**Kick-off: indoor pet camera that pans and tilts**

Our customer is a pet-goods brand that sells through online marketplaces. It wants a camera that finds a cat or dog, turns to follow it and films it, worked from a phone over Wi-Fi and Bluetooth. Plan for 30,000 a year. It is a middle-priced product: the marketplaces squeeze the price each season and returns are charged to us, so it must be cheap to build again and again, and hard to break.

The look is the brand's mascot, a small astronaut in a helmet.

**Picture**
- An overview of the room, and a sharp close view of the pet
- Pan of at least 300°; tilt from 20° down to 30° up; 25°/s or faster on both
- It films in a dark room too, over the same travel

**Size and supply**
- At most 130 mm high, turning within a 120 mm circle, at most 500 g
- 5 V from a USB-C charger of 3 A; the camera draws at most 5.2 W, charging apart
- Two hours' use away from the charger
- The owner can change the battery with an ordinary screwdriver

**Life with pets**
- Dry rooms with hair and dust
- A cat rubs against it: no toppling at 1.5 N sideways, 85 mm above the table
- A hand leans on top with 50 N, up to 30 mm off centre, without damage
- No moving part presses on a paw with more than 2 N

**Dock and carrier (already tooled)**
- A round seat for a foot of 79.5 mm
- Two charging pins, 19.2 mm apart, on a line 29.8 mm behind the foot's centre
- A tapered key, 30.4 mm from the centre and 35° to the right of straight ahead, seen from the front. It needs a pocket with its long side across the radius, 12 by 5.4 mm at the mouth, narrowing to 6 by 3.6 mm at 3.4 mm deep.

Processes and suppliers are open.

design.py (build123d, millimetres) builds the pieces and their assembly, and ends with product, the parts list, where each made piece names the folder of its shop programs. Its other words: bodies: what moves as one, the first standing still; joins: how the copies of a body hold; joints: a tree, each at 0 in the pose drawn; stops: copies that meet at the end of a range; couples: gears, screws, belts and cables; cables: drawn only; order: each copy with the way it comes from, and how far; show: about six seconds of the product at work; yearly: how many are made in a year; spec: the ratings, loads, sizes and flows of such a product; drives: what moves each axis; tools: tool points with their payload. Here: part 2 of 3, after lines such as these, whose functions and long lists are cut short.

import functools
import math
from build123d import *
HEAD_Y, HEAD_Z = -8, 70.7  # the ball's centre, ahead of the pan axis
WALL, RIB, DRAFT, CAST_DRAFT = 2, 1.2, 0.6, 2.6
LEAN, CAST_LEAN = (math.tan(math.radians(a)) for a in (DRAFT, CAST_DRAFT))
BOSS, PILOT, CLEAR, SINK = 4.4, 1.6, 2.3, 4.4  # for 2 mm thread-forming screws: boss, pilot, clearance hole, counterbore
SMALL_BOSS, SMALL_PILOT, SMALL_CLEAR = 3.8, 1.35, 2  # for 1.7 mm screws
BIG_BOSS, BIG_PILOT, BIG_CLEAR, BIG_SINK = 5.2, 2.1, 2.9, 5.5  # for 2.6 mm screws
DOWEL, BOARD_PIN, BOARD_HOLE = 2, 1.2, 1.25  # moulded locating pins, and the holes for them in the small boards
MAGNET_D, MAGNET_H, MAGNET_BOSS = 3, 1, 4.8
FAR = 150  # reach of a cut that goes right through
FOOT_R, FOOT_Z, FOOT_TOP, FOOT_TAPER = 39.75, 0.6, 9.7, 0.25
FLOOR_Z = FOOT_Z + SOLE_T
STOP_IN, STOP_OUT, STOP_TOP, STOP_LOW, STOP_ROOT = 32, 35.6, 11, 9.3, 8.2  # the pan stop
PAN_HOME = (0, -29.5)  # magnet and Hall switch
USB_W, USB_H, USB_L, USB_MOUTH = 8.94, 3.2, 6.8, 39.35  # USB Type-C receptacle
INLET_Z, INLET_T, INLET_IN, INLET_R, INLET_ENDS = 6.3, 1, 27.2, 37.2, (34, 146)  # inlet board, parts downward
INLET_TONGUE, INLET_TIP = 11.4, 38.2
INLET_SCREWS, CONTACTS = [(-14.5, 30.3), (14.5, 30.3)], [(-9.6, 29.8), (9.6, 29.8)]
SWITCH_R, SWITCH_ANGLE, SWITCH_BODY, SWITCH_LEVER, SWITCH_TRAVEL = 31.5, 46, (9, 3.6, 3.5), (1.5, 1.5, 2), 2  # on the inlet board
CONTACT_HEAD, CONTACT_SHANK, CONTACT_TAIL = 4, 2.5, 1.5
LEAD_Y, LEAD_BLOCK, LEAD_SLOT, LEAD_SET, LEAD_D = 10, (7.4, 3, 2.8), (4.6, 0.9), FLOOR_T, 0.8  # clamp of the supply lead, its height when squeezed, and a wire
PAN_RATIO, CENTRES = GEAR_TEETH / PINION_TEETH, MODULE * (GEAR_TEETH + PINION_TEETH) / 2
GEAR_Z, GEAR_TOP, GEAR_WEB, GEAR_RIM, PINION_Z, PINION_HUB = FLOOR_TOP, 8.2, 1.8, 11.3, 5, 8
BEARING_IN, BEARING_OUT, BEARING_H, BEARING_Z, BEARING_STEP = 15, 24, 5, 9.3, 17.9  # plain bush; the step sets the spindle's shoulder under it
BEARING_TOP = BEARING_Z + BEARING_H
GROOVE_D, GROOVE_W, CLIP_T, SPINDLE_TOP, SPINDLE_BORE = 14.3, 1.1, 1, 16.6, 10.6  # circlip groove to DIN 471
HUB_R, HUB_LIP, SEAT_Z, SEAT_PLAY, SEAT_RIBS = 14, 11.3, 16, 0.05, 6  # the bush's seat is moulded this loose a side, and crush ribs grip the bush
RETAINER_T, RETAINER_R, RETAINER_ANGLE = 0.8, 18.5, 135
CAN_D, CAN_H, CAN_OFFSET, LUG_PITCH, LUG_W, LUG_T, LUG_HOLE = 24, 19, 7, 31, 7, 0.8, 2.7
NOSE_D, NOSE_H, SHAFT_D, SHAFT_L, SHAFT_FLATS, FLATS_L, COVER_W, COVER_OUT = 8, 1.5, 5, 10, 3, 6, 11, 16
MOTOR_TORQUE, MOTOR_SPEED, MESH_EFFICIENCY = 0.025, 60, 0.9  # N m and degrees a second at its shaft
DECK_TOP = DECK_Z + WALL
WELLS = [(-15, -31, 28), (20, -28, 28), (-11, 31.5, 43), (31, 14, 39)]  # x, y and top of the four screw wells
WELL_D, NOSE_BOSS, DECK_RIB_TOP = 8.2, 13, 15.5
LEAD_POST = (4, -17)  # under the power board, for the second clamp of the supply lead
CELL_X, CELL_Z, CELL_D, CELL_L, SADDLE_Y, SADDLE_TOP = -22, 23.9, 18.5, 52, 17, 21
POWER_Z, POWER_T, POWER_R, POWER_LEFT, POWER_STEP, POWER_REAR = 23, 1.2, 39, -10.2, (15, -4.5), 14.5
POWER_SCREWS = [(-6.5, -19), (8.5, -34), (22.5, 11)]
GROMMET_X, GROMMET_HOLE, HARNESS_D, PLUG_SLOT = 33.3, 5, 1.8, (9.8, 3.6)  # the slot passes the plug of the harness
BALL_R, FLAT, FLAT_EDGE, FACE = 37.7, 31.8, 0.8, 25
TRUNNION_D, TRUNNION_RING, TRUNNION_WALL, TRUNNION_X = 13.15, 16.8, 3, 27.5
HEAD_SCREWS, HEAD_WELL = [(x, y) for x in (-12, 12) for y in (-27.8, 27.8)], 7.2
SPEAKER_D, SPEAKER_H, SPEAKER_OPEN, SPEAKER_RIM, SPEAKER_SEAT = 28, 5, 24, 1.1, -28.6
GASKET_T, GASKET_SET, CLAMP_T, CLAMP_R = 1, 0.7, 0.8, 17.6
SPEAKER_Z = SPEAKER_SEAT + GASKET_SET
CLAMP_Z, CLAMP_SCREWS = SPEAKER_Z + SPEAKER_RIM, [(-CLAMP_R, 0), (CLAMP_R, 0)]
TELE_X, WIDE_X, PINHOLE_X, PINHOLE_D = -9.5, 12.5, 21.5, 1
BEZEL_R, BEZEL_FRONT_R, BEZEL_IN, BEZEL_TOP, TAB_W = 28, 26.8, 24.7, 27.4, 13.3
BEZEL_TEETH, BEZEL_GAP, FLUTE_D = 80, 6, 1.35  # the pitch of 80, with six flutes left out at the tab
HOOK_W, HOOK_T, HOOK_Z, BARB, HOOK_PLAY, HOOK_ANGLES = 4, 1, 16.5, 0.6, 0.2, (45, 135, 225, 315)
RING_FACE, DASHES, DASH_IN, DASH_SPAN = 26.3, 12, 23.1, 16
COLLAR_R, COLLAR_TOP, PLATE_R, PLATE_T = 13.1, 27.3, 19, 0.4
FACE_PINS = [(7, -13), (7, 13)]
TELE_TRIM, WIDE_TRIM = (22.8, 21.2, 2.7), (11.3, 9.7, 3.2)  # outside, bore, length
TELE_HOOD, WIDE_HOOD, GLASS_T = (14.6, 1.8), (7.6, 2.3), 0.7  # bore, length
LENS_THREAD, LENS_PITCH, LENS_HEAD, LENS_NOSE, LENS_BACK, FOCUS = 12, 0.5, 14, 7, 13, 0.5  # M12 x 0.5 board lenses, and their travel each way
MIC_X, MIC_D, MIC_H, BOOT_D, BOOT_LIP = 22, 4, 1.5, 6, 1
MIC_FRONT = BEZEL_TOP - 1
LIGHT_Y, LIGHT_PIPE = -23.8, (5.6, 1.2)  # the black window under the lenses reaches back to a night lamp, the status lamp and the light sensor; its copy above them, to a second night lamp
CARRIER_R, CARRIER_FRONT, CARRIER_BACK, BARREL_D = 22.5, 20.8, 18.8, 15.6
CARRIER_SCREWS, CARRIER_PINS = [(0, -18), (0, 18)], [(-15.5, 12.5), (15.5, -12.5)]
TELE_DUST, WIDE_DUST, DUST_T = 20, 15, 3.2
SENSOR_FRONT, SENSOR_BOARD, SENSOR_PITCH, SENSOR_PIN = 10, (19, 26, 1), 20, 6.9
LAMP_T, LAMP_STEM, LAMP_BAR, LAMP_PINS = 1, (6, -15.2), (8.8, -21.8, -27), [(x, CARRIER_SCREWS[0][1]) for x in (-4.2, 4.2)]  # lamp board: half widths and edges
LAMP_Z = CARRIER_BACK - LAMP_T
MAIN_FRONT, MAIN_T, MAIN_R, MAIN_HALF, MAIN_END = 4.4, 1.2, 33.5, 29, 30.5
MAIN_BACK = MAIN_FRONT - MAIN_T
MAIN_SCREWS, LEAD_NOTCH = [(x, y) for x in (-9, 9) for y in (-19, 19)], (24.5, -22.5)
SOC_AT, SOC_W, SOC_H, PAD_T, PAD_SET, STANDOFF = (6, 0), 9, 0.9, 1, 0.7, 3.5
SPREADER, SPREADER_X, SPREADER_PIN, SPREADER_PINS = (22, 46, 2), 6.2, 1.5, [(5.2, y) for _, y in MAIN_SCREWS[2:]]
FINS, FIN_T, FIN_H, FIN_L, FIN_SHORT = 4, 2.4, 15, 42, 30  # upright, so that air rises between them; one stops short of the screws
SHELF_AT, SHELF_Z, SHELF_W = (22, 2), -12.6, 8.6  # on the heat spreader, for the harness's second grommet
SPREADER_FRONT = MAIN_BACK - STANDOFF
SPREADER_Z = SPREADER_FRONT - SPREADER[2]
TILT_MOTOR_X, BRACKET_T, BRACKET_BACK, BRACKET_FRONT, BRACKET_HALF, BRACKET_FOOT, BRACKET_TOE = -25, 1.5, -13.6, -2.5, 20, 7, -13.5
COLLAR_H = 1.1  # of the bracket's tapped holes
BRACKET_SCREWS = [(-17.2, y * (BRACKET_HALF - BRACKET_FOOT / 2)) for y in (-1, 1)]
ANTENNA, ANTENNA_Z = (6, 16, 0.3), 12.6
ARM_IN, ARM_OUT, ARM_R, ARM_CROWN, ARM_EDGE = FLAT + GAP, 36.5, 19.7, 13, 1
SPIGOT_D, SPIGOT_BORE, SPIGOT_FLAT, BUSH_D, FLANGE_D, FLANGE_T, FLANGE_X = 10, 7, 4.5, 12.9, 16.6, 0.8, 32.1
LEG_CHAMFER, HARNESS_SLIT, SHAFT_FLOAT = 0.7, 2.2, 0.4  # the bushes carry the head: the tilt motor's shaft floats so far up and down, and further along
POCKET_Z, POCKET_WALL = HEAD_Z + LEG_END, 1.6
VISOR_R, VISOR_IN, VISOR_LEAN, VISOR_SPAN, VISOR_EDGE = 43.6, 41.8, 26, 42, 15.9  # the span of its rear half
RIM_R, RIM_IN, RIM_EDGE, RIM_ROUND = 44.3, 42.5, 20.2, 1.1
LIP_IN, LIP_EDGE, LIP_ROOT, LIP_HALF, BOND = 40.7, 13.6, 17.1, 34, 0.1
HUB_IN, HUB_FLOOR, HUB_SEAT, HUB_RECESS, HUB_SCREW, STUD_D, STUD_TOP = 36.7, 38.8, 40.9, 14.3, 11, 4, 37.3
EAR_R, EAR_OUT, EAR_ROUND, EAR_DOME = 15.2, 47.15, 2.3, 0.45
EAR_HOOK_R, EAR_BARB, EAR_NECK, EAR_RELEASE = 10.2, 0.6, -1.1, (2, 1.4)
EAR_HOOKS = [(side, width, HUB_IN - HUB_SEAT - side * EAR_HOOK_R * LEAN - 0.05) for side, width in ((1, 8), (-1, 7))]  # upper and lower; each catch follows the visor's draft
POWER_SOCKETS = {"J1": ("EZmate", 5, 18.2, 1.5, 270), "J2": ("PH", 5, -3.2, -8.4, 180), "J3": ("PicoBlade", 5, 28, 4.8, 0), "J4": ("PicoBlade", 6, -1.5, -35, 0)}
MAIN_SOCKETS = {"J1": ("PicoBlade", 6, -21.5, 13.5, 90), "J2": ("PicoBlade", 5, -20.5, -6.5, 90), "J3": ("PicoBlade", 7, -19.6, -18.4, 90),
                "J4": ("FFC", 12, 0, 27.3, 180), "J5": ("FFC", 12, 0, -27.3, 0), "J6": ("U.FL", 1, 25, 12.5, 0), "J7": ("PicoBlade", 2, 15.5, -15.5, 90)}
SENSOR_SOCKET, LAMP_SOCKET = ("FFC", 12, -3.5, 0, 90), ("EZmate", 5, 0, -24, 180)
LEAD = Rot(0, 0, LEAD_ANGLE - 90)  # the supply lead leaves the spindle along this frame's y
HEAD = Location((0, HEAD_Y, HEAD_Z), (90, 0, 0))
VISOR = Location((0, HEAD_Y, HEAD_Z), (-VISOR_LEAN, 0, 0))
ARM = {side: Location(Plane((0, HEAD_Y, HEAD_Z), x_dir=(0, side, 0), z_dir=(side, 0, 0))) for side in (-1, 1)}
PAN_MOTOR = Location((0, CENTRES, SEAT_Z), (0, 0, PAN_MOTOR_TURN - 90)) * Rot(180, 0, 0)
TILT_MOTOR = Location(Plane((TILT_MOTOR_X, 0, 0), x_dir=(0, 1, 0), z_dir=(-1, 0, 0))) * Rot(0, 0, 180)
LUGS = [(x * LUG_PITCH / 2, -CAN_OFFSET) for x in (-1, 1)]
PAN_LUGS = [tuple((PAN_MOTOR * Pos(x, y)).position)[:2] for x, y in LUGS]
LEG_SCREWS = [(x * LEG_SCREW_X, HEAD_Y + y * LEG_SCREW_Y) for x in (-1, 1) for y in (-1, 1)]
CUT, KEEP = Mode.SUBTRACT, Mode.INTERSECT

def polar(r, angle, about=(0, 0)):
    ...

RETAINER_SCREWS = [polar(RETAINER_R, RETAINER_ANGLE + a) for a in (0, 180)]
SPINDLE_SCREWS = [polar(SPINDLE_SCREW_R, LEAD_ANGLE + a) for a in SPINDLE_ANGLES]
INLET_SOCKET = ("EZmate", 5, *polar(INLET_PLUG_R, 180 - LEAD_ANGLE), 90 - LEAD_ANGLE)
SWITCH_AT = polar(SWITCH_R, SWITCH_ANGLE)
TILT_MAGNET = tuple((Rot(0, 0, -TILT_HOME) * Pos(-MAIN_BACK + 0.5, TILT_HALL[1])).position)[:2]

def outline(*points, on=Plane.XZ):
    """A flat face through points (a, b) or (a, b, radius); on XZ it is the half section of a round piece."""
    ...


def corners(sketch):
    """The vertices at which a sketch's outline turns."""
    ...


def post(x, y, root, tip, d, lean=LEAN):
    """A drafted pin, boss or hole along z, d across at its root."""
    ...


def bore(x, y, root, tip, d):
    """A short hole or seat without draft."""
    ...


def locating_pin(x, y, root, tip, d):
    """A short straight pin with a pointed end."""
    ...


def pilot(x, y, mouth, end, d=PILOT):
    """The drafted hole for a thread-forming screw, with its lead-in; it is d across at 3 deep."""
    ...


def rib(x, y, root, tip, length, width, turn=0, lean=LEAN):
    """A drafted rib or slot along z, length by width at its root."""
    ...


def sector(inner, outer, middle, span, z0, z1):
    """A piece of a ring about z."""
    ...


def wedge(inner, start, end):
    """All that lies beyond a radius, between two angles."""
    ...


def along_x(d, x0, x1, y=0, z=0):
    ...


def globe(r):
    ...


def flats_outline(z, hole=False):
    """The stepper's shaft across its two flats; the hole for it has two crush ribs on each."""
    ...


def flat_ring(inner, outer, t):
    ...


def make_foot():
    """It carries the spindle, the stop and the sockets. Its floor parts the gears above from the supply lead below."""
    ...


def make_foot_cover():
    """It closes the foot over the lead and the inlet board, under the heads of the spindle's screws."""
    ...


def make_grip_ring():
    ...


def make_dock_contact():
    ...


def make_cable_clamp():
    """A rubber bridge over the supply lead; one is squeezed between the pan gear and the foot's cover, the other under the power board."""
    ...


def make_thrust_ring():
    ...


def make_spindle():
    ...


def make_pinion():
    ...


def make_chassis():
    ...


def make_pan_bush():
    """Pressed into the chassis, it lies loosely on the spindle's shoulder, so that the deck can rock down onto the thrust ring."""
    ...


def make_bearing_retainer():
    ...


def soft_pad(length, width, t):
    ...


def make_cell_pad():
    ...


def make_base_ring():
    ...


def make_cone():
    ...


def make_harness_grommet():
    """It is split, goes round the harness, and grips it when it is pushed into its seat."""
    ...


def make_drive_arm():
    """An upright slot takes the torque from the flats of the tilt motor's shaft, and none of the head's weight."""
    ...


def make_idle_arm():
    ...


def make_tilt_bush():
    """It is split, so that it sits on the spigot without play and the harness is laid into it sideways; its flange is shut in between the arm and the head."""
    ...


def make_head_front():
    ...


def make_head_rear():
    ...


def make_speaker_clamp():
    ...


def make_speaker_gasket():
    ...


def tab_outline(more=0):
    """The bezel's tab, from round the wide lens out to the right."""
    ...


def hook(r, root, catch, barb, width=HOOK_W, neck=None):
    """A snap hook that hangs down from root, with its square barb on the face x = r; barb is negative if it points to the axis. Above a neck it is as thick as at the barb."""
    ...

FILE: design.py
def make_bezel():
    slant = Vector(BEZEL_FRONT_R - BEZEL_R, 0, BEZEL_TOP - FACE)
    flute = Solid.make_cylinder(FLUTE_D / 2, 3 * slant.length, Plane(Vector(BEZEL_R + 0.03, 0, FACE) - slant, z_dir=slant))
    with BuildPart() as bezel:
        revolve(outline((0, FACE), (BEZEL_R, FACE), (BEZEL_FRONT_R, BEZEL_TOP), (0, BEZEL_TOP)), Axis.Z)
        with BuildSketch(Plane.XY.offset(FACE)) as opening:
            Circle(BEZEL_IN)
            add(tab_outline(), mode=CUT)
            fillet([v for v in opening.vertices() if v.X > BEZEL_IN - 2], 0.4)
        extrude(amount=BEZEL_TOP - FACE, mode=CUT)
        chamfer(bezel.faces().sort_by(Axis.Z)[-1].inner_wires()[0].edges(), 0.3)
        add([Rot(0, 0, (k + 0.5) * 360 / BEZEL_TEETH) * flute for k in range(BEZEL_GAP // 2, BEZEL_TEETH - BEZEL_GAP // 2)], mode=CUT)
        add([bore(WIDE_X, 0, FACE, BEZEL_TOP, WIDE_TRIM[0] + 0.08), bore(MIC_X, 0, FACE, MIC_FRONT, BOOT_D), bore(PINHOLE_X, 0, MIC_FRONT, BEZEL_TOP, PINHOLE_D)], mode=CUT)
        add([Rot(0, 0, a) * hook(BEZEL_IN, FACE, HOOK_Z - HOOK_PLAY, -BARB) for a in HOOK_ANGLES])
    return bezel.part


def make_face_ring():
    with BuildPart() as ring:
        add(bore(0, 0, FACE, RING_FACE, 2 * BEZEL_IN - 0.2))
        add(Pos(TELE_X, 0) * Solid.revolve(outline((0, RING_FACE), (COLLAR_R, RING_FACE), (COLLAR_R - 0.1, COLLAR_TOP, 0.7), (0, COLLAR_TOP)), 360, Axis.Z))
        add([sector(DASH_IN, BEZEL_IN, 360 * k / DASHES, DASH_SPAN, FACE, RING_FACE) for k in range(1, DASHES)], mode=CUT)
        extrude(tab_outline(0.15), BEZEL_TOP, mode=CUT)
        add(bore(TELE_X, 0, FACE, COLLAR_TOP, TELE_TRIM[0] + 0.08), mode=CUT)
        add([post(x, y, FACE, FACE - WALL + 0.2, DOWEL) for x, y in FACE_PINS])
        add([bore(x, y, FACE, FACE + 0.4, PILOT) for x, y in CARRIER_SCREWS], mode=CUT)  # room for the tips of the carrier's screws
    return ring.part


def make_sensor_window():
    with BuildPart() as window:
        add(sector(DASH_IN + 0.05, BEZEL_IN - 0.05, -90, DASH_SPAN - 0.4, FACE, RING_FACE - 0.1))
        add(rib(0, LIGHT_Y, FACE, CARRIER_FRONT, *LIGHT_PIPE))
    return window.part


def make_face_plate():
    with BuildPart() as plate:
        with BuildSketch() as flat:
            Circle(PLATE_R)
            with Locations((TELE_X, 0)):
                Circle(COLLAR_R + 0.1, mode=CUT)
            add(tab_outline(0.1), mode=CUT)
            fillet([v for v in flat.vertices() if math.hypot(v.X, v.Y) > PLATE_R - 0.1], 0.25)
        extrude(amount=PLATE_T)
    return plate.part


def trim_ring(outside, inside, length):
    with BuildPart() as ring:
        revolve(outline((inside / 2, 0), (outside / 2 - 0.2, 0), (outside / 2, 0.2), (outside / 2, length - 0.2), (outside / 2 - 0.2, length), (inside / 2 + 0.3, length), (inside / 2, length - 0.3)), Axis.Z)
    return ring.part


def make_tele_trim():
    return trim_ring(*TELE_TRIM)


def make_wide_trim():
    return trim_ring(*WIDE_TRIM)


def make_tele_hood():
    (inside, length), outer, steps = TELE_HOOD, TELE_TRIM[1] / 2 - 0.05, 4
    stairs = [(inside / 2 + 0.6 * k + dr, length - 0.2 * (steps - k)) for k in range(steps) for dr in (0, 0.6)]  # ridges against stray light
    with BuildPart() as hood:
        revolve(outline((inside / 2, 0), (outer, 0), (outer, length), (inside / 2 + 0.6 * steps, length), *stairs[::-1]), Axis.Z)
    return hood.part


def make_wide_hood():
    (inside, length), outer = WIDE_HOOD, WIDE_TRIM[1] / 2 - 0.05
    with BuildPart() as hood:
        revolve(outline((inside / 2, 0), (outer, 0), (outer, length), (inside / 2 + 0.4, length), (inside / 2, length - 0.4)), Axis.Z)
    return hood.part


def make_mic_boot():
    length = MIC_FRONT - FACE + WALL
    with BuildPart() as boot:
        revolve(outline((MIC_D / 2 - 0.1, 0), (BOOT_D / 2 + 0.15, 0), (BOOT_D / 2 + 0.15, length, 0.3), (1.1, length), (1.1, length - BOOT_LIP), (MIC_D / 2 - 0.1, length - BOOT_LIP)), Axis.Z)
    return boot.part


def make_tele_dust_ring():
    return flat_ring(LENS_HEAD, TELE_DUST, DUST_T)


def make_wide_dust_ring():
    return flat_ring(LENS_NOSE, WIDE_DUST, DUST_T)


def make_lens_carrier(lens_bore=LENS_THREAD):
    sensor_screws = [(x, y * SENSOR_PITCH / 2) for x in (TELE_X, WIDE_X) for y in (-1, 1)]
    with BuildPart() as carrier:
        with BuildSketch(Plane.XY.offset(CARRIER_BACK)):
            Circle(CARRIER_R)
            with Locations(*MAIN_SCREWS):
                Circle(3)
            with Locations((CARRIER_R + 1.5, 0)):
                Circle(3, mode=CUT)  # way of the microphone's lead
            with Locations(*CARRIER_PINS):
                Circle(DOWEL / 2 + 0.05, mode=CUT)
        extrude(amount=CARRIER_FRONT - CARRIER_BACK)
        add([bore(x, y, CARRIER_FRONT, LAMP_Z, CLEAR) for x, y in CARRIER_SCREWS], mode=CUT)
        add([locating_pin(x, way * y, CARRIER_BACK, LAMP_Z, BOARD_PIN) for x, y in LAMP_PINS for way in (-1, 1)])  # a lamp board under each screw
        add([post(x, 0, CARRIER_BACK, SENSOR_FRONT, BARREL_D) for x in (TELE_X, WIDE_X)])
        add([post(x, y, CARRIER_BACK, SENSOR_FRONT, SMALL_BOSS + 0.2) for x, y in sensor_screws])
        add([rib(x, 0, CARRIER_BACK, SENSOR_FRONT, SENSOR_PITCH - 2, 2.4, 90) for x in (TELE_X, WIDE_X)])
        add([locating_pin(x, y * SENSOR_PIN, SENSOR_FRONT, SENSOR_FRONT - SENSOR_BOARD[2], BOARD_PIN) for x in (TELE_X, WIDE_X) for y in (-1, 1)])  # centre each sensor on its lens
        add([post(x, y, CARRIER_BACK, MAIN_FRONT, BOSS + 0.5) for x, y in MAIN_SCREWS])
        add([post(x, 0, CARRIER_FRONT, SENSOR_FRONT, lens_bore, LEAN * (lens_bore < LENS_THREAD)) for x in (TELE_X, WIDE_X)], mode=CUT)  # tapped M12 x 0.5
        add([pilot(x, y, SENSOR_FRONT, CARRIER_BACK, SMALL_PILOT + 0.1) for x, y in sensor_screws], mode=CUT)
        add([pilot(x, y, MAIN_FRONT, MAIN_FRONT + 7, PILOT + 0.1) for x, y in MAIN_SCREWS], mode=CUT)
    return carrier.part


def make_motor_bracket():
    face, r = TILT_MOTOR_X, BRACKET_T
    outer, sole, relief = face - BRACKET_T, BRACKET_BACK + BRACKET_T, BRACKET_BACK + 2.5 * BRACKET_T
    with BuildPart() as bracket:
        extrude(outline((outer, BRACKET_FRONT), (outer, BRACKET_BACK, r + BRACKET_T), (BRACKET_TOE, BRACKET_BACK), (BRACKET_TOE, sole), (face, sole, r), (face, BRACKET_FRONT)), BRACKET_HALF, both=True)
        between = BRACKET_HALF - BRACKET_FOOT
        extrude(outline((-between, relief, 0.6), (between, relief, 0.6), (between, -FAR), (-between, -FAR), on=Plane.YZ), FAR, both=True, mode=CUT)
        add(along_x(NOSE_D + 0.4, outer, face), mode=CUT)
        add([along_x(2.5 + BRACKET_T, outer - COLLAR_H, outer, y, z) for y, z in LUGS])
        add([along_x(2.5, outer - COLLAR_H, face, y, z) for y, z in LUGS], mode=CUT)  # tapped M2.5
        add([bore(x, y, BRACKET_BACK, sole, CLEAR) for x, y in BRACKET_SCREWS], mode=CUT)
        fillet([e for e in bracket.edges().filter_by(Axis.Z) if abs(e.center().X - BRACKET_TOE) < 0.01] + [e for e in bracket.edges().filter_by(Axis.X) if abs(e.center().Z - BRACKET_FRONT) < 0.01], 1)
    return bracket.part


def shelf_way():
    """The drafted room between the heat spreader's base and its shelf."""
    depth = SPREADER_Z - SHELF_Z - POCKET_WALL
    return rib(*SHELF_AT, SPREADER_Z, SPREADER_Z - depth, 2 * (SHELF_AT[0] - SPREADER_X) - SPREADER[0] + FIN_T, SHELF_W + 2 * depth * CAST_LEAN, lean=CAST_LEAN)


def make_heat_spreader():
    """A finned sink on its own standoffs, with a pedestal that reaches forward to the processor."""
    (width, _, t), right, shelf = SPREADER, SPREADER_X + SPREADER[0] / 2, SHELF_Z + POCKET_WALL
    fins = [SPREADER_X + (k / (FINS - 1) - 0.5) * (width - FIN_T) for k in range(FINS)]
    with BuildPart() as spreader:
        with BuildSketch(Plane.XY.offset(SPREADER_Z)):
            with Locations((SPREADER_X, 0)):
                RectangleRounded(*SPREADER[:2], 2)
        extrude(amount=t)
        add([rib(x, 0, SPREADER_Z, SPREADER_Z - FIN_H, FIN_T, FIN_SHORT if abs(x - MAIN_SCREWS[2][0]) < BOSS else FIN_L, lean=CAST_LEAN) for x in fins])
        fillet([e for e in spreader.edges().filter_by(Axis.Y) if abs(e.center().Z - SPREADER_Z) < 0.01 and fins[0] < e.center().X < fins[-1]], 0.8)
        add(rib(*SOC_AT, SPREADER_FRONT, MAIN_BACK - SOC_H - PAD_SET, SOC_W + 1.4, SOC_W + 1.4, lean=CAST_LEAN))
        with BuildSketch(Plane.XY.offset(SPREADER_FRONT)):
            for (x, y), (pin, _) in zip(MAIN_SCREWS[2:], SPREADER_PINS):
                with Locations(((x + pin + 0.8) / 2, y)):
                    SlotOverall(x - pin + BOSS, BIG_BOSS)
        extrude(amount=STANDOFF, taper=CAST_DRAFT)
        add([locating_pin(x, y, MAIN_BACK, MAIN_FRONT, SPREADER_PIN) for x, y in SPREADER_PINS])
        add([post(x, y, SPREADER_Z, MAIN_BACK, 3, CAST_LEAN) for x, y in MAIN_SCREWS[2:]], mode=CUT)
        add(rib(right - 0.6, SHELF_AT[1], shelf, SPREADER_Z, 1.2 + 2 * (SPREADER_Z - shelf) * CAST_LEAN, FAR, lean=CAST_LEAN) & shelf_way())  # the shelf's bracket
        with BuildSketch(Plane((*SHELF_AT, SHELF_Z))):
            Circle(SHELF_W / 2)
            Rectangle(SHELF_AT[0] - fins[-1], SHELF_W, align=(Align.MAX, Align.CENTER))
            Circle(GROMMET_HOLE / 2, mode=CUT)
            Rectangle(SHELF_W, HARNESS_SLIT, align=(Align.MIN, Align.CENTER), mode=CUT)
        extrude(amount=POCKET_WALL)
    return spreader.part


def make_thermal_pad():
    return soft_pad(SOC_W + 1, SOC_W + 1, PAD_T)


# ---- Visor and ears
def visor_profile(edge):
    """The visor from the side: a V that opens upward from a round of radius edge about the ears."""
    tangent = [polar(edge, a) for a in (180 + VISOR_SPAN, 270, 360 - VISOR_SPAN)]
    ends = [polar(FAR, 90 + side * VISOR_SPAN, at) for side, at in ((1, tangent[0]), (-1, tangent[2]))]
    with BuildSketch(Plane.YZ) as profile:
        with BuildLine():
            ThreePointArc(*tangent)
            Polyline(tangent[2], ends[1], ends[0], tangent[0])
        make_face()
    return profile.sketch


@functools.cache
def visor_room(r, flat=HUB_IN):
    """What the visor leaves free: a half ball on a drafted skirt, flat at the two hubs."""
    with BuildPart() as room:
        with BuildSketch(Plane.YZ):
            with BuildLine():
                ThreePointArc(polar(r, DRAFT), polar(r, 45), (0, r))
                Polyline((0, r), (0, -r), (r + r * LEAN, -r), polar(r, DRAFT))
            make_face()
        revolve(axis=Axis.Z)
        add(rib(0, 0, -FAR / 2, FAR / 2, 2 * flat + FAR * LEAN, FAR), mode=KEEP)
    return room.part


def stud_grooves():
    """The flared grooves in the hubs, along which the visor slides down onto the arms' studs."""
    r, depth = STUD_D / 2 + 0.05, VISOR_EDGE + 1
    with BuildPart() as grooves:
        with BuildSketch(Plane.YZ):
            with Locations((-HUB_SCREW, 0), (HUB_SCREW, 0)):
                Circle(r)
                Polygon((r, 0), (-r, 0), (-r - 1, -depth), (r + 1, -depth), align=None)
        extrude(amount=FAR, both=True)
        add(visor_room(VISOR_IN, STUD_TOP), mode=KEEP)
    return grooves.part


def make_visor():
    with BuildPart() as visor:
        add(Rot(0, 0, 90) * globe(VISOR_R))
        extrude(visor_profile(VISOR_EDGE), FAR, both=True, mode=KEEP)
        add([visor_room(VISOR_IN), stud_grooves()], mode=CUT)
        for side in (-1, 1):
            add([along_x(2 * EAR_R + 0.4, side * HUB_SEAT, side * FAR), along_x(2 * HUB_RECESS, side * HUB_FLOOR, side * FAR)], mode=CUT)
            add([along_x(SMALL_CLEAR, side * (HUB_IN - 1), side * HUB_FLOOR, y) for y in (-HUB_SCREW, HUB_SCREW)], mode=CUT)
            for way, width, _ in EAR_HOOKS:
                with Locations((side * HUB_FLOOR, 0, way * (EAR_HOOK_R - 0.9))):
                    Box(6, width + 0.1, 1.9, mode=CUT)  # slots for the ear's hooks
    return visor.part


def make_visor_rim():
    with BuildPart() as seat:
        extrude(visor_profile(VISOR_EDGE + BOND), FAR, both=True)
        add(visor_room(VISOR_IN - BOND), mode=CUT)
    with BuildPart() as lip:
        add(Rot(0, 0, 90) * globe(RIM_IN + 0.5))
        extrude(visor_profile(LIP_ROOT), LIP_HALF, both=True, mode=KEEP)
        extrude(visor_profile(LIP_EDGE), FAR, both=True, mode=CUT)
        add([visor_room(LIP_IN), seat.part], mode=CUT)
    with BuildPart() as rim:
        add(Rot(0, 0, 90) * globe(RIM_R))
        extrude(visor_profile(RIM_EDGE), FAR, both=True, mode=KEEP)
        fillet([e for e in rim.edges() if sum(e in f.edges() for f in rim.faces()) == 2 and abs(e.position_at(0.5).length - RIM_R) < 0.01], RIM_ROUND)
        extrude(visor_profile(VISOR_EDGE + BOND), FAR, both=True, mode=CUT)
        add(visor_room(RIM_IN, STUD_TOP), mode=CUT)
        add(lip.part)
    return rim.part


def make_ear_cap():
    """It hides the visor's screws. Its square catches bear 100 N; it comes off only when a pin, put through the notch under it, presses the lower hook in."""
    top, inner = EAR_OUT - HUB_SEAT, EAR_R - WALL
    with BuildPart() as cap:
        with BuildSketch(Plane.XZ) as section:
            with BuildLine():
                TangentArc((0, top), (EAR_R - 0.45, top - EAR_DOME), tangent=(1, 0))
                Polyline((EAR_R - 0.45, top - EAR_DOME), (EAR_R, 0), (HUB_RECESS - 0.1, 0), (HUB_RECESS - 0.15, -1), (inner, -1), (inner - 0.2, top - WALL), (0, top - WALL), (0, top))
            make_face()
            fillet(section.vertices().sort_by_distance((EAR_R, top, 0))[0], EAR_ROUND)
        revolve(axis=Axis.Z)
        add([Rot(0, 0, 90 - 90 * way) * hook(EAR_HOOK_R, top - WALL, catch, EAR_BARB, width, EAR_NECK) for way, width, catch in EAR_HOOKS])
        add(rib(WALL / 2 - EAR_R, 0, -1, EAR_RELEASE[1], 2 * WALL, EAR_RELEASE[0]), mode=CUT)
    return cap.part


# ---- Circuit boards, bare
def make_inlet_board():
    with BuildPart() as board:
        with BuildSketch() as flat:
            Circle(INLET_R)
            Rectangle(INLET_TONGUE, 2 * INLET_TIP)
            add(wedge(INLET_IN, *INLET_ENDS), mode=KEEP)
            fillet(corners(flat), 0.6)
            with Locations(*INLET_SCREWS):
                Circle(1.1, mode=CUT)
            with Locations(*CONTACTS):
                Circle(CONTACT_TAIL / 2 + 0.1, mode=CUT)
        extrude(amount=INLET_T)
    return board.part


def make_power_board():
    with BuildPart() as board:
        with BuildSketch() as flat:
            Circle(POWER_R)
            add(outline((POWER_LEFT, -FAR), (FAR, -FAR), (FAR, POWER_REAR), (POWER_STEP[0], POWER_REAR), POWER_STEP, (POWER_LEFT, POWER_STEP[1]), on=Plane.XY), mode=KEEP)
            for x, y, _ in WELLS[1::2]:
                with Locations(polar(4, a := math.degrees(math.atan2(y, x)), (x, y))):
                    SlotCenterToCenter(8, WELL_D + 1.6, a, mode=CUT)
            fillet(corners(flat), 1)
            with Locations(*POWER_SCREWS):
                Circle(1.1, mode=CUT)
        extrude(amount=POWER_T)
    return board.part


def make_main_board():
    """Seen from the back of the head."""
    with BuildPart() as board:
        with BuildSketch() as flat:
            Circle(MAIN_R)
            Rectangle(2 * MAIN_HALF, 2 * MAIN_END, mode=KEEP)
            for x, y in HEAD_SCREWS:
                with Locations(polar(3, a := math.degrees(math.atan2(y, x)), (x, y))):
                    SlotCenterToCenter(6, BOSS + 1.4, a, mode=CUT)
            with Locations((-TILT_MOTOR_X - CAN_H - 1, 0)):
                Rectangle(FAR, TRUNNION_RING + 1.2, align=(Align.MIN, Align.CENTER), mode=CUT)  # round the tilt motor
            with Locations((-TRUNNION_X + 1.5, 0)):
                Rectangle(FAR, TRUNNION_RING + 1.2, align=(Align.MAX, Align.CENTER), mode=CUT)
            with Locations((-LEAD_NOTCH[0], LEAD_NOTCH[1])):
                Circle(2.5, mode=CUT)
            fillet(corners(flat), 0.8)
            with Locations(*MAIN_SCREWS):
                Circle(1.1, mode=CUT)
            with Locations(*[(-x, y) for x, y in SPREADER_PINS]):
                Circle(SPREADER_PIN / 2 + 0.1, mode=CUT)
        extrude(amount=MAIN_T)
    return board.part


def make_sensor_board():
    with BuildPart() as board:
        with BuildSketch():
            RectangleRounded(*SENSOR_BOARD[:2], 2)
            with GridLocations(1, SENSOR_PITCH, 1, 2):
                Circle(1.1, mode=CUT)
            with GridLocations(1, 2 * SENSOR_PIN, 1, 2):
                Circle(BOARD_HOLE / 2, mode=CUT)
        extrude(amount=SENSOR_BOARD[2])
    return board.part


def make_lamp_board():
    (stem, top), (bar, step, low) = LAMP_STEM, LAMP_BAR
    half = [(bar, low), (bar, step), (stem, step), (stem, top)]
    with BuildPart() as board:
        with BuildSketch() as flat:
            Polygon(*half, *[(-x, y) for x, y in half[::-1]], align=None)
            fillet(flat.vertices(), 1)
            with Locations(CARRIER_SCREWS[0]):
                Circle(1.1, mode=CUT)
            with Locations(*LAMP_PINS):
                Circle(BOARD_HOLE / 2, mode=CUT)
        extrude(amount=LAMP_T)
    return board.part


# ---- Bought parts
UP = (Align.CENTER, Align.CENTER, Align.MIN)


def make_stepper():
    with BuildPart() as motor:
        add(bore(0, -CAN_OFFSET, -CAN_H, 0, CAN_D))
        fillet(motor.edges().group_by(Axis.Z)[0], 0.8)
        with BuildSketch(Plane.XY.offset(-LUG_T)):
            with Locations((0, -CAN_OFFSET)):
                SlotCenterToCenter(LUG_PITCH, LUG_W)
            with Locations(*LUGS):
                Circle(LUG_HOLE / 2, mode=CUT)
        extrude(amount=LUG_T)
        with Locations((0, -CAN_OFFSET - COVER_OUT, -CAN_H + 2)):
            Box(COVER_W, 7, CAN_H - 4, align=(Align.CENTER, Align.MIN, Align.MIN))  # cover of the leads
        add(bore(0, 0, 0, NOSE_H, NOSE_D))
        add(bore(0, 0, -5.5, NOSE_H, SHAFT_D + 0.1), mode=CUT)
    return motor.part


def make_stepper_shaft():
    with BuildPart() as shaft:
        add(bore(0, 0, -5.4, SHAFT_L - FLATS_L, SHAFT_D))
        extrude(flats_outline(SHAFT_L - FLATS_L), FLATS_L)
        chamfer(shaft.edges().group_by(Axis.Z)[-1], 0.3)
    return shaft.part


def make_circlip():
    inner, lug, width, gap, lug_w, hole = GROOVE_D / 2, 3.6, 2.2, 3.3, 3.4, 1.7
    across = gap / 2 + lug_w / 2
    with BuildPart() as ring:
        with BuildSketch():
            with Locations((0, 0.2 * width)):
                Circle(inner + 0.8 * width)
            with Locations((-across, -0.6 * inner), (across, -0.6 * inner)):
                Rectangle(lug_w, inner + lug, align=(Align.CENTER, Align.MAX))
            Circle(inner + lug, mode=KEEP)
            Circle(inner, mode=CUT)
            Rectangle(gap, inner + 2 * lug, align=(Align.CENTER, Align.MAX), mode=CUT)
            with Locations(*[(x, -math.sqrt((inner + lug - hole) ** 2 - across**2)) for x in (-across, across)]):
                Circle(hole / 2, mode=CUT)
        extrude(amount=CLIP_T)
    return ring.part


def make_cell():
    with BuildPart() as cell:
        Cylinder(CELL_D / 2, CELL_L)
        fillet(cell.edges().filter_by(GeomType.CIRCLE), 0.8)
    return cell.part


def make_speaker():
    r = SPEAKER_D / 2
    with BuildPart() as speaker:
        revolve(outline((0, 1), (4.9, 1.8), (9.2, 0.4), (r - 2, 0.4), (r - 2, 0), (r, 0), (r, SPEAKER_RIM), (r - 2.3, SPEAKER_RIM), (11.4, 3.1), (6.75, 3.1), (6.75, SPEAKER_H, 0.5), (0, SPEAKER_H)), Axis.Z)
    return speaker.part


def disc(d, t, edge=0.1):
    with BuildPart() as part:
        Cylinder(d / 2, t, align=UP)
        chamfer(part.edges().filter_by(GeomType.CIRCLE), edge)
    return part.part


def make_tele_lens():
    r, neck, top = LENS_HEAD / 2, CARRIER_FRONT + FOCUS, FACE + 1
    with BuildPart() as lens:
        revolve(outline((0, LENS_BACK), (LENS_THREAD / 2, LENS_BACK), (LENS_THREAD / 2, neck), (r, neck), (r, top), (r - 0.8, top), (r - 2, top - 0.7), (r - 2, top - 2), (0, top - 2)), Axis.Z)
    return lens.part


def make_wide_lens():
    r, top = LENS_NOSE / 2, FACE + WIDE_HOOD[1] - FOCUS
    with BuildPart() as lens:
        revolve(outline((0, LENS_BACK), (LENS_THREAD / 2, LENS_BACK), (LENS_THREAD / 2, CARRIER_FRONT), (r, CARRIER_FRONT),
                        (r, top), (r - 0.6, top), (r - 1.2, top - 0.5), (r - 1.2, top - 1.5), (0, top - 1.5)), Axis.Z)
    return lens.part


def front_element(r, edge, crown):
    """The domed glass at the front of a lens."""
    with BuildPart() as glass:
        with BuildSketch(Plane.XZ):
            with BuildLine():
                TangentArc((0, crown), (r, edge), tangent=(1, 0))
                Polyline((r, edge), (r, 0), (0, 0), (0, crown))
            make_face()
        revolve(axis=Axis.Z)
    return glass.part


def make_hall_switch():
    """It hangs on its three legs from the underside of the board, at z = 0."""
    legs = POWER_Z - DECK_TOP - 2
    with BuildPart() as switch:
        with Locations((0, 0.9, -legs - 1.5)):
            Box(4, 3, 1.5, align=UP)
        add([bore(x, 0, -legs, 0, 0.45) for x in (-1.27, 0, 1.27)])
    return switch.part


def make_power_switch():
    with BuildPart() as switch:
        Box(*SWITCH_BODY, align=UP)
        with Locations((SWITCH_TRAVEL / 2, 0, SWITCH_BODY[2])):
            Box(*SWITCH_LEVER, align=UP)
    return switch.part


def make_usb_socket():
    with BuildPart() as socket:
        with BuildSketch(Plane.XZ):
            with Locations((0, USB_H / 2)):
                RectangleRounded(USB_W, USB_H, 1.3)
        extrude(amount=USB_L / 2, both=True)
        with BuildSketch(Plane.XZ.offset(USB_L / 2)):
            with Locations((0, USB_H / 2)):
                RectangleRounded(8.34, 2.56, 1.1)
                Rectangle(6.7, 0.7, mode=CUT)
        extrude(amount=-6.2, mode=CUT)
    return socket.part


@functools.cache
def make_socket(kind, ways):
    """A keyed board socket with its plug in; a side entry faces -y."""
    with BuildPart() as socket:
        if kind == "PicoBlade":
            Box(1.25 * ways + 1.75, 3.2, 4.2, align=UP)
            Box(1.25 * ways + 0.9, 2.3, 5.6, align=UP)
        elif kind == "PH":
            Box(2 * ways + 1.9, 7.6, 4.8, align=UP)
            with Locations((0, -4.6, 0.5)):
                Box(2 * ways + 1.2, 1.8, 4, align=UP)
        elif kind == "EZmate":
            Box(1.2 * ways + 1.8, 4.5, 1.55, align=UP)
        elif kind == "FFC":
            Box(0.5 * ways + 3.1, 5.6, 2, align=UP)
            with Locations((0, -2.4, 0.9)):
                Box(0.5 * ways + 0.6, 1, 0.4, mode=CUT)
        else:
            Box(2.6, 2.6, 0.4, align=UP)
            Cylinder(1.2, 2.3, align=UP)
    return socket.part


def block(length, width, height):
    with BuildPart() as part:
        Box(length, width, height, align=UP)
    return part.part


@functools.cache
def screw(d, length, kind="tapping"):
    """A cross-recessed screw: the head bears on z = 0 and the shank points down."""
    r, top, wide = d / 2, 0.83 * d, d * (0.95 if kind == "tapping" else 1)
    point = [(0.2, -length), (r, 0.8 * d - length)] if kind == "tapping" else [(r - 0.2, -length), (r, 0.2 - length)]
    with BuildPart() as part:
        revolve(outline((0, -length), *point, (r, 0), (wide, 0), (wide, 0.45 * d), (0.65 * d, top), (0, top)), Axis.Z)
        with Locations((0, 0, top)):
            for turn in (0, 90):
                Box(d, 0.22 * d, 0.9 * d, rotation=(0, 0, turn), mode=CUT)
    return part.part


# ---- Places of the parts that carry others
FLIP = Rot(180, 0, 0)
INLET = Location((0, 0, INLET_Z + INLET_T), (0, 180, 0))
POWER = Pos(0, 0, POWER_Z)
MAIN = HEAD * Location((0, 0, MAIN_FRONT), (0, 180, 0))
SENSORS = [HEAD * Location((x, 0, SENSOR_FRONT - SENSOR_BOARD[2]), (0, 0, turn)) for x, turn in ((TELE_X, 0), (WIDE_X, 180))]
HUBS = [VISOR * Location(Plane((0, 0, 0), x_dir=(0, 0, 1), z_dir=(side, 0, 0))) for side in (-1, 1)]
LAMP = HEAD * Pos(0, 0, LAMP_Z)


def seated(board, t, socket):
    """A socket on the top of its board."""
    kind, ways, x, y, turn = socket
    return board * Location((x, y, t), (0, 0, turn)) * make_socket(kind, ways)


if __name__ == "__main__":
    stepper, shaft, bush, ear, clamp, sensor_board = make_stepper(), make_stepper_shaft(), make_tilt_bush(), make_ear_cap(), make_cable_clamp(), make_sensor_board()
    contact, magnet, grommet = make_dock_contact(), disc(MAGNET_D, MAGNET_H, 0.15), make_harness_grommet()
    window, lamp_board = make_sensor_window(), make_lamp_board()
    assembly = Compound(children=[
        Location() * make_foot(),  # Foot-1
        Location() * make_foot_cover(),  # Foot cover-1
        Location() * make_grip_ring(),  # Grip ring-1
        Pos(*PAN_HOME, STOP_TOP - MAGNET_H) * magnet,  # Home magnet-1
        INLET * make_inlet_board(),  # Inlet board-1
        INLET * Location((0, USB_MOUTH - USB_L / 2, INLET_T), (0, 0, 180)) * make_usb_socket(),  # USB-C socket-1
        INLET * Location((*SWITCH_AT, INLET_T), (0, 0, SWITCH_ANGLE - 90)) * make_power_switch(),  # Power switch-1
        seated(INLET, INLET_T, INLET_SOCKET),  # Supply socket-2
        *[Pos(x, y, FOOT_Z) * contact for x, y in CONTACTS],  # Dock contact
        *[Pos(x, y, INLET_Z + INLET_T) * screw(1.7, 4.5) for x, y in INLET_SCREWS],  # Inlet screw
        LEAD * Pos(0, LEAD_Y, FLOOR_Z) * clamp,  # Cable clamp-1
        Pos(0, 0, FOOT_TOP) * make_thrust_ring(),  # Thrust ring-1
        Location() * make_spindle(),  # Spindle-1
        *[Pos(x, y, FLOOR_Z) * FLIP * screw(2, 8) for x, y in SPINDLE_SCREWS],  # Spindle screw
        Pos(0, 0, BEARING_TOP) * make_circlip(),  # Circlip-1
        Pos(0, 0, BEARING_Z) * make_pan_bush(),  # Pan bush-1
        Location() * make_chassis(),  # Chassis-1
        Location((0, 0, BEARING_Z - RETAINER_T), (0, 0, RETAINER_ANGLE)) * make_bearing_retainer(),  # Bearing retainer-1
        *[Pos(x, y, BEARING_Z - RETAINER_T) * FLIP * screw(2, 5) for x, y in RETAINER_SCREWS],  # Retainer screw
        PAN_MOTOR * stepper,  # Stepper-1
        Pos(0, CENTRES, SEAT_Z) * FLIP * shaft,  # Stepper shaft-1
        Pos(0, CENTRES, PINION_Z) * make_pinion(),  # Pinion-1
        *[Pos(x, y, SEAT_Z + LUG_T) * screw(2, 5) for x, y in PAN_LUGS],  # Pan motor screw
        Pos(CELL_X, 0, DECK_TOP) * make_cell_pad(),  # Cell pad-1
        Location((CELL_X, 0, CELL_Z), (90, 0, 0)) * make_cell(),  # Cell-1
        Pos(*LEAD_POST, POWER_Z - LEAD_SET) * clamp,  # Cable clamp-2
        POWER * make_power_board(),  # Power board-1
        seated(POWER, POWER_T, POWER_SOCKETS["J1"]),  # Supply socket-1
        seated(POWER, POWER_T, POWER_SOCKETS["J2"]),  # Cell socket-1
        seated(POWER, POWER_T, POWER_SOCKETS["J3"]),  # Motor socket-1
        seated(POWER, POWER_T, POWER_SOCKETS["J4"]),  # Harness socket-1
        POWER * Pos(*PAN_HOME) * make_hall_switch(),  # Pan Hall switch-1
        *[Pos(x, y, POWER_Z + POWER_T) * screw(2, 6) for x, y in POWER_SCREWS],  # Power board screw
        Location() * make_base_ring(),  # Base ring-1
        Location() * make_cone(),  # Cone-1
        *[Pos(x, y, z - WALL) * FLIP * screw(2.6, 8) for x, y, z in WELLS],  # Chassis screw
        ARM[-1] * make_drive_arm(),  # Drive arm-1
        ARM[1] * make_idle_arm(),  # Idle arm-1
        *[place * Pos(0, 0, FLANGE_X + FLANGE_T) * FLIP * bush for place in ARM.values()],  # Tilt bush
        ARM[1] * Pos(*TILT_MAGNET, ARM_IN) * magnet,  # Home magnet-2
        *[Pos(x, y, POCKET_Z - POCKET_WALL) * FLIP * screw(2, 7) for x, y in LEG_SCREWS],  # Arm screw
        Pos(GROMMET_X, HEAD_Y, POCKET_Z - POCKET_WALL) * grommet,  # Harness grommet-1
        VISOR * make_visor(),  # Visor-1
        VISOR * make_visor_rim(),  # Visor rim-1
        *[hub * Pos(0, y, HUB_FLOOR) * screw(1.7, 5) for hub in HUBS for y in (-HUB_SCREW, HUB_SCREW)],  # Visor screw
        *[hub * Pos(0, 0, HUB_SEAT) * ear for hub in HUBS],  # Ear cap
        HEAD * make_head_front(),  # Head front-1
        HEAD * make_face_ring(),  # Face ring-1
        *[HEAD * Rot(0, 0, turn) * window for turn in (0, 180)],  # Sensor window
        HEAD * make_bezel(),  # Bezel-1
        HEAD * Pos(0, 0, RING_FACE) * make_face_plate(),  # Face plate-1
        HEAD * Pos(TELE_X, 0, FACE) * make_tele_trim(),  # Tele trim ring-1
        HEAD * Pos(WIDE_X, 0, FACE) * make_wide_trim(),  # Wide trim ring-1
        HEAD * Pos(TELE_X, 0, FACE) * make_tele_hood(),  # Tele hood-1
        HEAD * Pos(WIDE_X, 0, FACE) * make_wide_hood(),  # Wide hood-1
        HEAD * Pos(TELE_X, 0, FACE + TELE_HOOD[1]) * disc(TELE_TRIM[1] - 0.4, GLASS_T),  # Tele window-1
        HEAD * Pos(WIDE_X, 0, FACE + WIDE_HOOD[1]) * disc(WIDE_TRIM[1] - 0.3, GLASS_T),  # Wide window-1
        HEAD * Pos(MIC_X, 0, FACE - WALL) * make_mic_boot(),  # Microphone boot-1
        HEAD * Pos(MIC_X, 0, MIC_FRONT - BOOT_LIP - MIC_H) * disc(MIC_D, MIC_H),  # Microphone-1
        HEAD * Pos(TELE_X, 0, CARRIER_FRONT) * make_tele_dust_ring(),  # Tele dust ring-1
        HEAD * Pos(WIDE_X, 0, CARRIER_FRONT) * make_wide_dust_ring(),  # Wide dust ring-1
        HEAD * make_lens_carrier(),  # Lens carrier-1
        HEAD * Pos(TELE_X, 0) * make_tele_lens(),  # Tele lens-1
        HEAD * Pos(TELE_X, 0, FACE - 1) * front_element(LENS_HEAD / 2 - 2, 0.8, 1.8),  # Tele lens glass-1
        HEAD * Pos(WIDE_X, 0) * make_wide_lens(),  # Wide lens-1
        HEAD * Pos(WIDE_X, 0, FACE + 0.3) * front_element(LENS_NOSE / 2 - 1.2, 0.8, 1.4),  # Wide lens glass-1
        *[LAMP * Rot(0, 0, turn) * lamp_board for turn in (0, 180)],  # Lamp board
        seated(LAMP * Rot(0, 180, 0), 0, LAMP_SOCKET),  # Lamp socket-1
        *[place * sensor_board for place in SENSORS],  # Sensor board
        *[seated(place * FLIP, 0, SENSOR_SOCKET) for place in SENSORS],  # Flat cable socket
        *[place * Pos(0, y * SENSOR_PITCH / 2) * FLIP * screw(1.7, 5) for place in SENSORS for y in (-1, 1)],  # Sensor screw
        *[HEAD * Pos(x, y, LAMP_Z) * FLIP * screw(2, 7) for x, y in CARRIER_SCREWS],  # Carrier screw
        MAIN * make_main_board(),  # Main board-1
        MAIN * Pos(-SOC_AT[0], SOC_AT[1], MAIN_T) * block(SOC_W, SOC_W, SOC_H),  # Video processor-1
        seated(MAIN, MAIN_T, MAIN_SOCKETS["J1"]),  # Harness socket-2
        seated(MAIN, MAIN_T, MAIN_SOCKETS["J2"]),  # Motor socket-2
        seated(MAIN, MAIN_T, MAIN_SOCKETS["J3"]),  # Face socket-1
        *[seated(MAIN, MAIN_T, MAIN_SOCKETS[name]) for name in ("J4", "J5")],  # Flat cable socket
        seated(MAIN, MAIN_T, MAIN_SOCKETS["J6"]),  # Antenna socket-1
        seated(MAIN, MAIN_T, MAIN_SOCKETS["J7"]),  # Speaker socket-1
        *[HEAD * Pos(x, y, MAIN_BACK) * FLIP * screw(2, 6) for x, y in MAIN_SCREWS[:2]],  # Main board screw
        HEAD * Pos(*SOC_AT, MAIN_BACK - SOC_H - PAD_T) * make_thermal_pad(),  # Thermal pad-1
        HEAD * make_heat_spreader(),  # Heat spreader-1
        *[HEAD * Pos(x, y, SPREADER_Z) * FLIP * screw(2, 12) for x, y in MAIN_SCREWS[2:]],  # Spreader screw
        HEAD * Pos(*SHELF_AT, SHELF_Z) * grommet,  # Harness grommet-2
        HEAD * make_head_rear(),  # Head rear-1
        HEAD * Pos(0, 0, SPEAKER_SEAT) * make_speaker_gasket(),  # Speaker gasket-1
        HEAD * Pos(0, 0, SPEAKER_Z) * make_speaker(),  # Speaker-1
        HEAD * Pos(0, 0, CLAMP_Z) * make_speaker_clamp(),  # Speaker clamp-1
        *[HEAD * Pos(x, y, CLAMP_Z + CLAMP_T) * screw(2, 5) for x, y in CLAMP_SCREWS],  # Clamp screw
        HEAD * Location((TRUNNION_WALL - FLAT + ANTENNA_Z * LEAN, 0, ANTENNA_Z), (0, 90 + DRAFT, 0)) * block(*ANTENNA),  # Antenna-1
        HEAD * make_motor_bracket(),  # Motor bracket-1
        HEAD * TILT_MOTOR * stepper,  # Stepper-2
        ARM[-1] * Location((0, 0, -TILT_MOTOR_X), (0, 0, 90)) * shaft,  # Stepper shaft-2
        *[HEAD * TILT_MOTOR * Pos(x, y, -LUG_T) * FLIP * screw(2.5, 4, "machine") for x, y in LUGS],  # Tilt motor screw
        *[HEAD * Pos(x, y, BRACKET_BACK + BRACKET_T) * screw(2, 6) for x, y in BRACKET_SCREWS],  # Bracket screw
        *[HEAD * Pos(x, y, -WALL) * FLIP * screw(2, 8) for x, y in HEAD_SCREWS],  # Head screw
    ])


def copies(*names):
    """Copies by name: "Screw" is Screw-1, ("Screw", 3) the first three, and "Screw-2" that one."""
    return [c for n in names for c in ([f"{n[0]}-{k + 1}" for k in range(n[1])] if isinstance(n, tuple) else [n if n[-1].isdigit() else f"{n}-1"])]


def put(way, travel, *names):
    return {"put": [n for n in names if str(n).startswith("@")] or copies(*names), "from": way, "travel": travel}


def start(*names):
    return {"put": copies(*names)}


def made(name, material, finish, **more):
    return {name: {"folder": name.lower().replace(" ", "_"), "material": material, "finish": finish, **more}}


def bought(name, sold_as, material, finish, grams, **more):
    return {name: {"bought": sold_as, "material": material, "finish": finish, "grams": grams, **more}}


def way(body, *stations, frame=Location()):
    """Points of a cable on one body, each with its direction, given in a frame of that body."""
    turn = Location((0, 0, 0), frame.orientation)
    return [[body, [round(v, 2) for v in (frame * Pos(p)).position], [round(v, 3) for v in (turn * Pos(Vector(d).normalized())).position]] for p, d in stations]


def cores(colours, d, *runs):
    """Wires side by side. A run is a body, a frame of it, and stations: point, direction and the way across the wires."""
    wires = []
    for k, colour in enumerate(colours):
        shift, through = (d + 0.1) * (k - (len(colours) - 1) / 2), []
        for body, frame, stations in runs:
            through += way(body, *((Vector(p) + Vector(across).normalized() * shift, along) for p, along, across in stations), frame=frame)
        wires.append({"d": d, "finish": f"{colour} rubber", "through": through})
    return wires


def plug(socket, top):
    """Where the wires leave a top-entry plug, on its board."""
    return socket[2], socket[3], top + 5.6


def head_plug(name):
    x, y, z = plug(MAIN_SOCKETS[name], MAIN_T)
    return -x, y, MAIN_FRONT - z


ABOVE, BELOW, AHEAD, BEHIND, LEFT, RIGHT = [0, 0, 1], [0, 0, -1], [0, -1, 0], [0, 1, 0], [-1, 0, 0], [1, 0, 0]
CROWN = [0, round(math.sin(math.radians(VISOR_LEAN)), 4), round(math.cos(math.radians(VISOR_LEAN)), 4)]
PAIR, PHASES = ("red", "black"), ("blue", "#f090b0", "yellow", "orange", "red")
GREEN, SILVER = "#b9e08c plastic", "#c4c6cc paint"
STEPPER = "geared stepper motor 24BYJ, 5 V, 0.2 A, 1:60, five wires"
TELE, WIDE = (f"M12 board lens {kind}, filtered for daylight and 940 nm" for kind in ("12 mm F2.0, short track", "3.6 mm F2.0, with a 7 mm nose"))
LENS_THREADS = [{"male": True, "d": LENS_THREAD, "pitch": LENS_PITCH, "from": [0, 0, LENS_BACK], "to": [0, 0, CARRIER_FRONT]}]
PAN_TORQUE = round(MOTOR_TORQUE * PAN_RATIO * MESH_EFFICIENCY, 3)
POWER_TOP = POWER_Z + POWER_T
SIDE_PLUG_Z, FLAT_PLUG_H, FLAT_PLUG_OUT = POWER_TOP + 2.5, 0.75, 2.25  # where the wires leave a PH plug, and a Pico-EZmate
LEAD_LOW, LEAD_HIGH = FLOOR_Z + LEAD_D / 2 + 0.05, POWER_Z - LEAD_SET + LEAD_D / 2 + 0.05
TAPPING = {"Inlet screw": "1.7x4.5", "Spindle screw": "2x8", "Retainer screw": "2x5", "Pan motor screw": "2x5", "Clamp screw": "2x5", "Power board screw": "2x6", "Chassis screw": "2.6x8", "Arm screw": "2x7",
           "Visor screw": "1.7x5", "Sensor screw": "1.7x5", "Carrier screw": "2x7", "Main board screw": "2x6", "Spreader screw": "2x12", "Bracket screw": "2x6", "Head screw": "2x8"}

product = {
    "name": "AI pet camera robot, pan and tilt",
    "yearly": 30000,
    "pieces": {
        **made("Foot", "zinc", "#6d6e76 paint"),
        **made("Foot cover", "ABS", "#6d6e76 plastic"),
        **made("Grip ring", "rubber EPDM", "black rubber"),
        **made("Dock contact", "brass C260", "gold"),
        **made("Cable clamp", "rubber EPDM", "black rubber"),
        **made("Thrust ring", "acetal (POM)", "#6d6e76 plastic"),
        **made("Spindle", "acetal (POM)", "white plastic"),
        **made("Pinion", "PA6", "#e8e0c8 plastic"),
        **made("Chassis", "ABS", "#8a8c92 plastic"),
        **made("Pan bush", "brass C260", "brass"),
        **made("Bearing retainer", "galvanised steel DX51D", "zinc steel"),
        **made("Speaker clamp", "galvanised steel DX51D", "zinc steel"),
        **made("Speaker gasket", "foam", "black foam"),
        **made("Cell pad", "foam", "black foam"),
        **made("Base ring", "ABS", SILVER),
        **made("Cone", "ABS", GREEN),
        **made("Harness grommet", "rubber EPDM", "black rubber"),
        **made("Drive arm", "PC-ABS", GREEN),
        **made("Idle arm", "PC-ABS", GREEN),
        **made("Tilt bush", "acetal (POM)", "black plastic"),
        **made("Visor", "PC", "#0e0c0c plastic"),
        **made("Visor rim", "ABS", SILVER),
        **made("Ear cap", "ABS", GREEN),
        **made("Head front", "ABS", GREEN),
        **made("Head rear", "ABS", GREEN),
        **made("Face ring", "ABS", GREEN),
        **made("Sensor window", "PC", "#0e0c0c plastic"),
        **made("Bezel", "ABS", "chrome"),
        **made("Face plate", "aluminium 5052-H32", "aluminium"),
        **made("Tele trim ring", "aluminium 6061-T6", "aluminium"),
        **made("Wide trim ring", "aluminium 6061-T6", "aluminium"),
        **made("Tele hood", "ABS", "black plastic"),
        **made("Wide hood", "ABS", "black plastic"),
        **made("Microphone boot", "silicone", "black rubber"),
        **made("Tele dust ring", "foam", "black foam"),
        **made("Wide dust ring", "foam", "black foam"),
        **made("Lens carrier", "PBT-GF30", "black plastic"),
        **made("Motor bracket", "galvanised steel DX51D", "zinc steel"),
        **made("Heat spreader", "aluminium A380", "black paint"),
        **made("Thermal pad", "rubber", "#7f9fc8 rubber"),  # acrylic rubber: silicone would fog the lenses
        **made("Inlet board", "FR4", "green"),
        **made("Power board", "FR4", "green"),
        **made("Main board", "FR4", "green"),
        **made("Sensor board", "FR4", "green"),
        **made("Lamp board", "FR4", "green"),
        **bought("Stepper", STEPPER, "zinc steel", "zinc steel", 30),
        **bought("Stepper shaft", STEPPER, "brass", "brass", 2),
        **bought("Circlip", "shaft circlip DIN 471 15 x 1, groove 14.3 x 1.1", "spring steel", "blackened spring steel", 0.7),
        "Home magnet": {"bought": f"MAGNET {MAGNET_D}x{MAGNET_H}"},
        **bought("Cell", "lithium-ion cell 18500, 3.7 V, 2 Ah, 4 A, with protection board, thermistor, leads and keyed plug", "cell in a steel can", "blue plastic", 36),
        **bought("Speaker", "mylar speaker, 28 mm, 8 ohm, 0.5 W, with leads", "zinc steel", "zinc steel", 5.5),
        **bought("Microphone", "electret microphone, 4 mm, with leads", "aluminium", "black", 0.05),
        **bought("Pan Hall switch", "Hall switch AH1806, SIP-3, 3.3 V", "epoxy", "black plastic", 0.1),
        **bought("Antenna", "self-adhesive 2.4 GHz film antenna with U.FL lead", "polyimide film", "black", 0.3),
        **bought("Tele lens", TELE, "glass in an aluminium barrel", "black", 6, threads=LENS_THREADS),
        **bought("Tele lens glass", TELE, "glass", "#1c1a30 plastic", 0.3),
        **bought("Wide lens", WIDE, "glass in an aluminium barrel", "black", 4.5, threads=LENS_THREADS),
        **bought("Wide lens glass", WIDE, "glass", "#1c1a30 plastic", 0.05),
        **bought("Tele window", "toughened, coated glass disc 20.8 x 0.7", "glass", "clear", 0.6),
        **bought("Wide window", "toughened, coated glass disc 9.4 x 0.7", "glass", "clear", 0.12),
        **bought("Video processor", "video processor chip with memory, QFN-64 9 x 9, 1.2 W", "epoxy", "black plastic", 0.25),
        **bought("USB-C socket", "USB-C power socket, 6 pins, 5 V 3 A", "stainless steel", "stainless steel", 0.7),
        **bought("Power switch", "slide switch JS202011, 6 V 0.3 A", "stainless steel", "black plastic", 0.3),
        **bought("Supply socket", "Pico-EZmate 5-way socket with plug, 2 A a contact, two contacts a pole", "nylon", "white plastic", 0.1),
        **bought("Lamp socket", "Pico-EZmate 5-way socket with plug, 2 A", "nylon", "white plastic", 0.1),
        **bought("Cell socket", "JST PH 5-way socket with plug, 2 A a contact, two contacts a pole", "nylon", "white plastic", 0.6),
        **bought("Motor socket", "PicoBlade 5-way socket with plug, 1 A", "nylon", "white plastic", 0.2),
        **bought("Speaker socket", "PicoBlade 2-way socket with plug, 1 A", "nylon", "white plastic", 0.1),
        **bought("Harness socket", "PicoBlade 6-way socket with plug, 1 A a contact, two contacts a pole", "nylon", "white plastic", 0.25),
        **bought("Face socket", "PicoBlade 7-way socket with plug, 1 A", "nylon", "white plastic", 0.3),
        **bought("Flat cable socket", "FFC socket, 12 ways, 0.5 pitch", "nylon", "#d8c8a0 plastic", 0.2),
        **bought("Antenna socket", "U.FL coaxial socket with plug", "brass", "gold", 0.05),
        "Tilt motor screw": {"bought": "ISO7045 M2.5x4"},  # steel in steel; it comes with a dry locking patch
        **{name: {"bought": f"TAPPING {size}"} for name, size in TAPPING.items()},
    },
    "bodies": {
        "foot": copies("Foot", "Foot cover", "Grip ring", "Home magnet-1", "Inlet board", "USB-C socket", "Power switch", "Supply socket-2", ("Dock contact", 2), ("Inlet screw", 2),
                       "Cable clamp", "Thrust ring", "Spindle", ("Spindle screw", 3), "Circlip"),
        "body": copies("Chassis", "Pan bush", "Bearing retainer", ("Retainer screw", 2), "Stepper-1", ("Pan motor screw", 2), "Cell pad", "Cell", "Cable clamp-2",
                       "Power board", "Supply socket", "Cell socket", "Motor socket-1", "Harness socket-1", "Pan Hall switch", ("Power board screw", 3), "Base ring", "Cone", ("Chassis screw", 4),
                       "Drive arm", "Idle arm", ("Tilt bush", 2), "Home magnet-2", ("Arm screw", 4), "Harness grommet", "Stepper shaft-2", "Visor", "Visor rim", ("Visor screw", 4), ("Ear cap", 2)),
        "pan pinion": copies("Pinion", "Stepper shaft-1"),
        "head": copies("Head front", "Face ring", ("Sensor window", 2), "Bezel", "Face plate", "Tele trim ring", "Wide trim ring", "Tele hood", "Wide hood", "Tele window", "Wide window", "Microphone boot", "Microphone",
                       "Tele dust ring", "Wide dust ring", "Lens carrier", "Tele lens", "Tele lens glass", "Wide lens", "Wide lens glass", ("Lamp board", 2), "Lamp socket", ("Sensor board", 2), ("Flat cable socket", 4),
                       ("Sensor screw", 4), ("Carrier screw", 2), "Main board", "Video processor", "Harness socket-2", "Motor socket-2", "Face socket", "Antenna socket", "Speaker socket",
                       ("Main board screw", 2), "Thermal pad", "Heat spreader", ("Spreader screw", 2), "Harness grommet-2",
                       "Head rear", "Speaker gasket", "Speaker", "Speaker clamp", ("Clamp screw", 2), "Antenna", "Motor bracket", "Stepper-2", ("Tilt motor screw", 2), ("Bracket screw", 2), ("Head screw", 4)),
    },
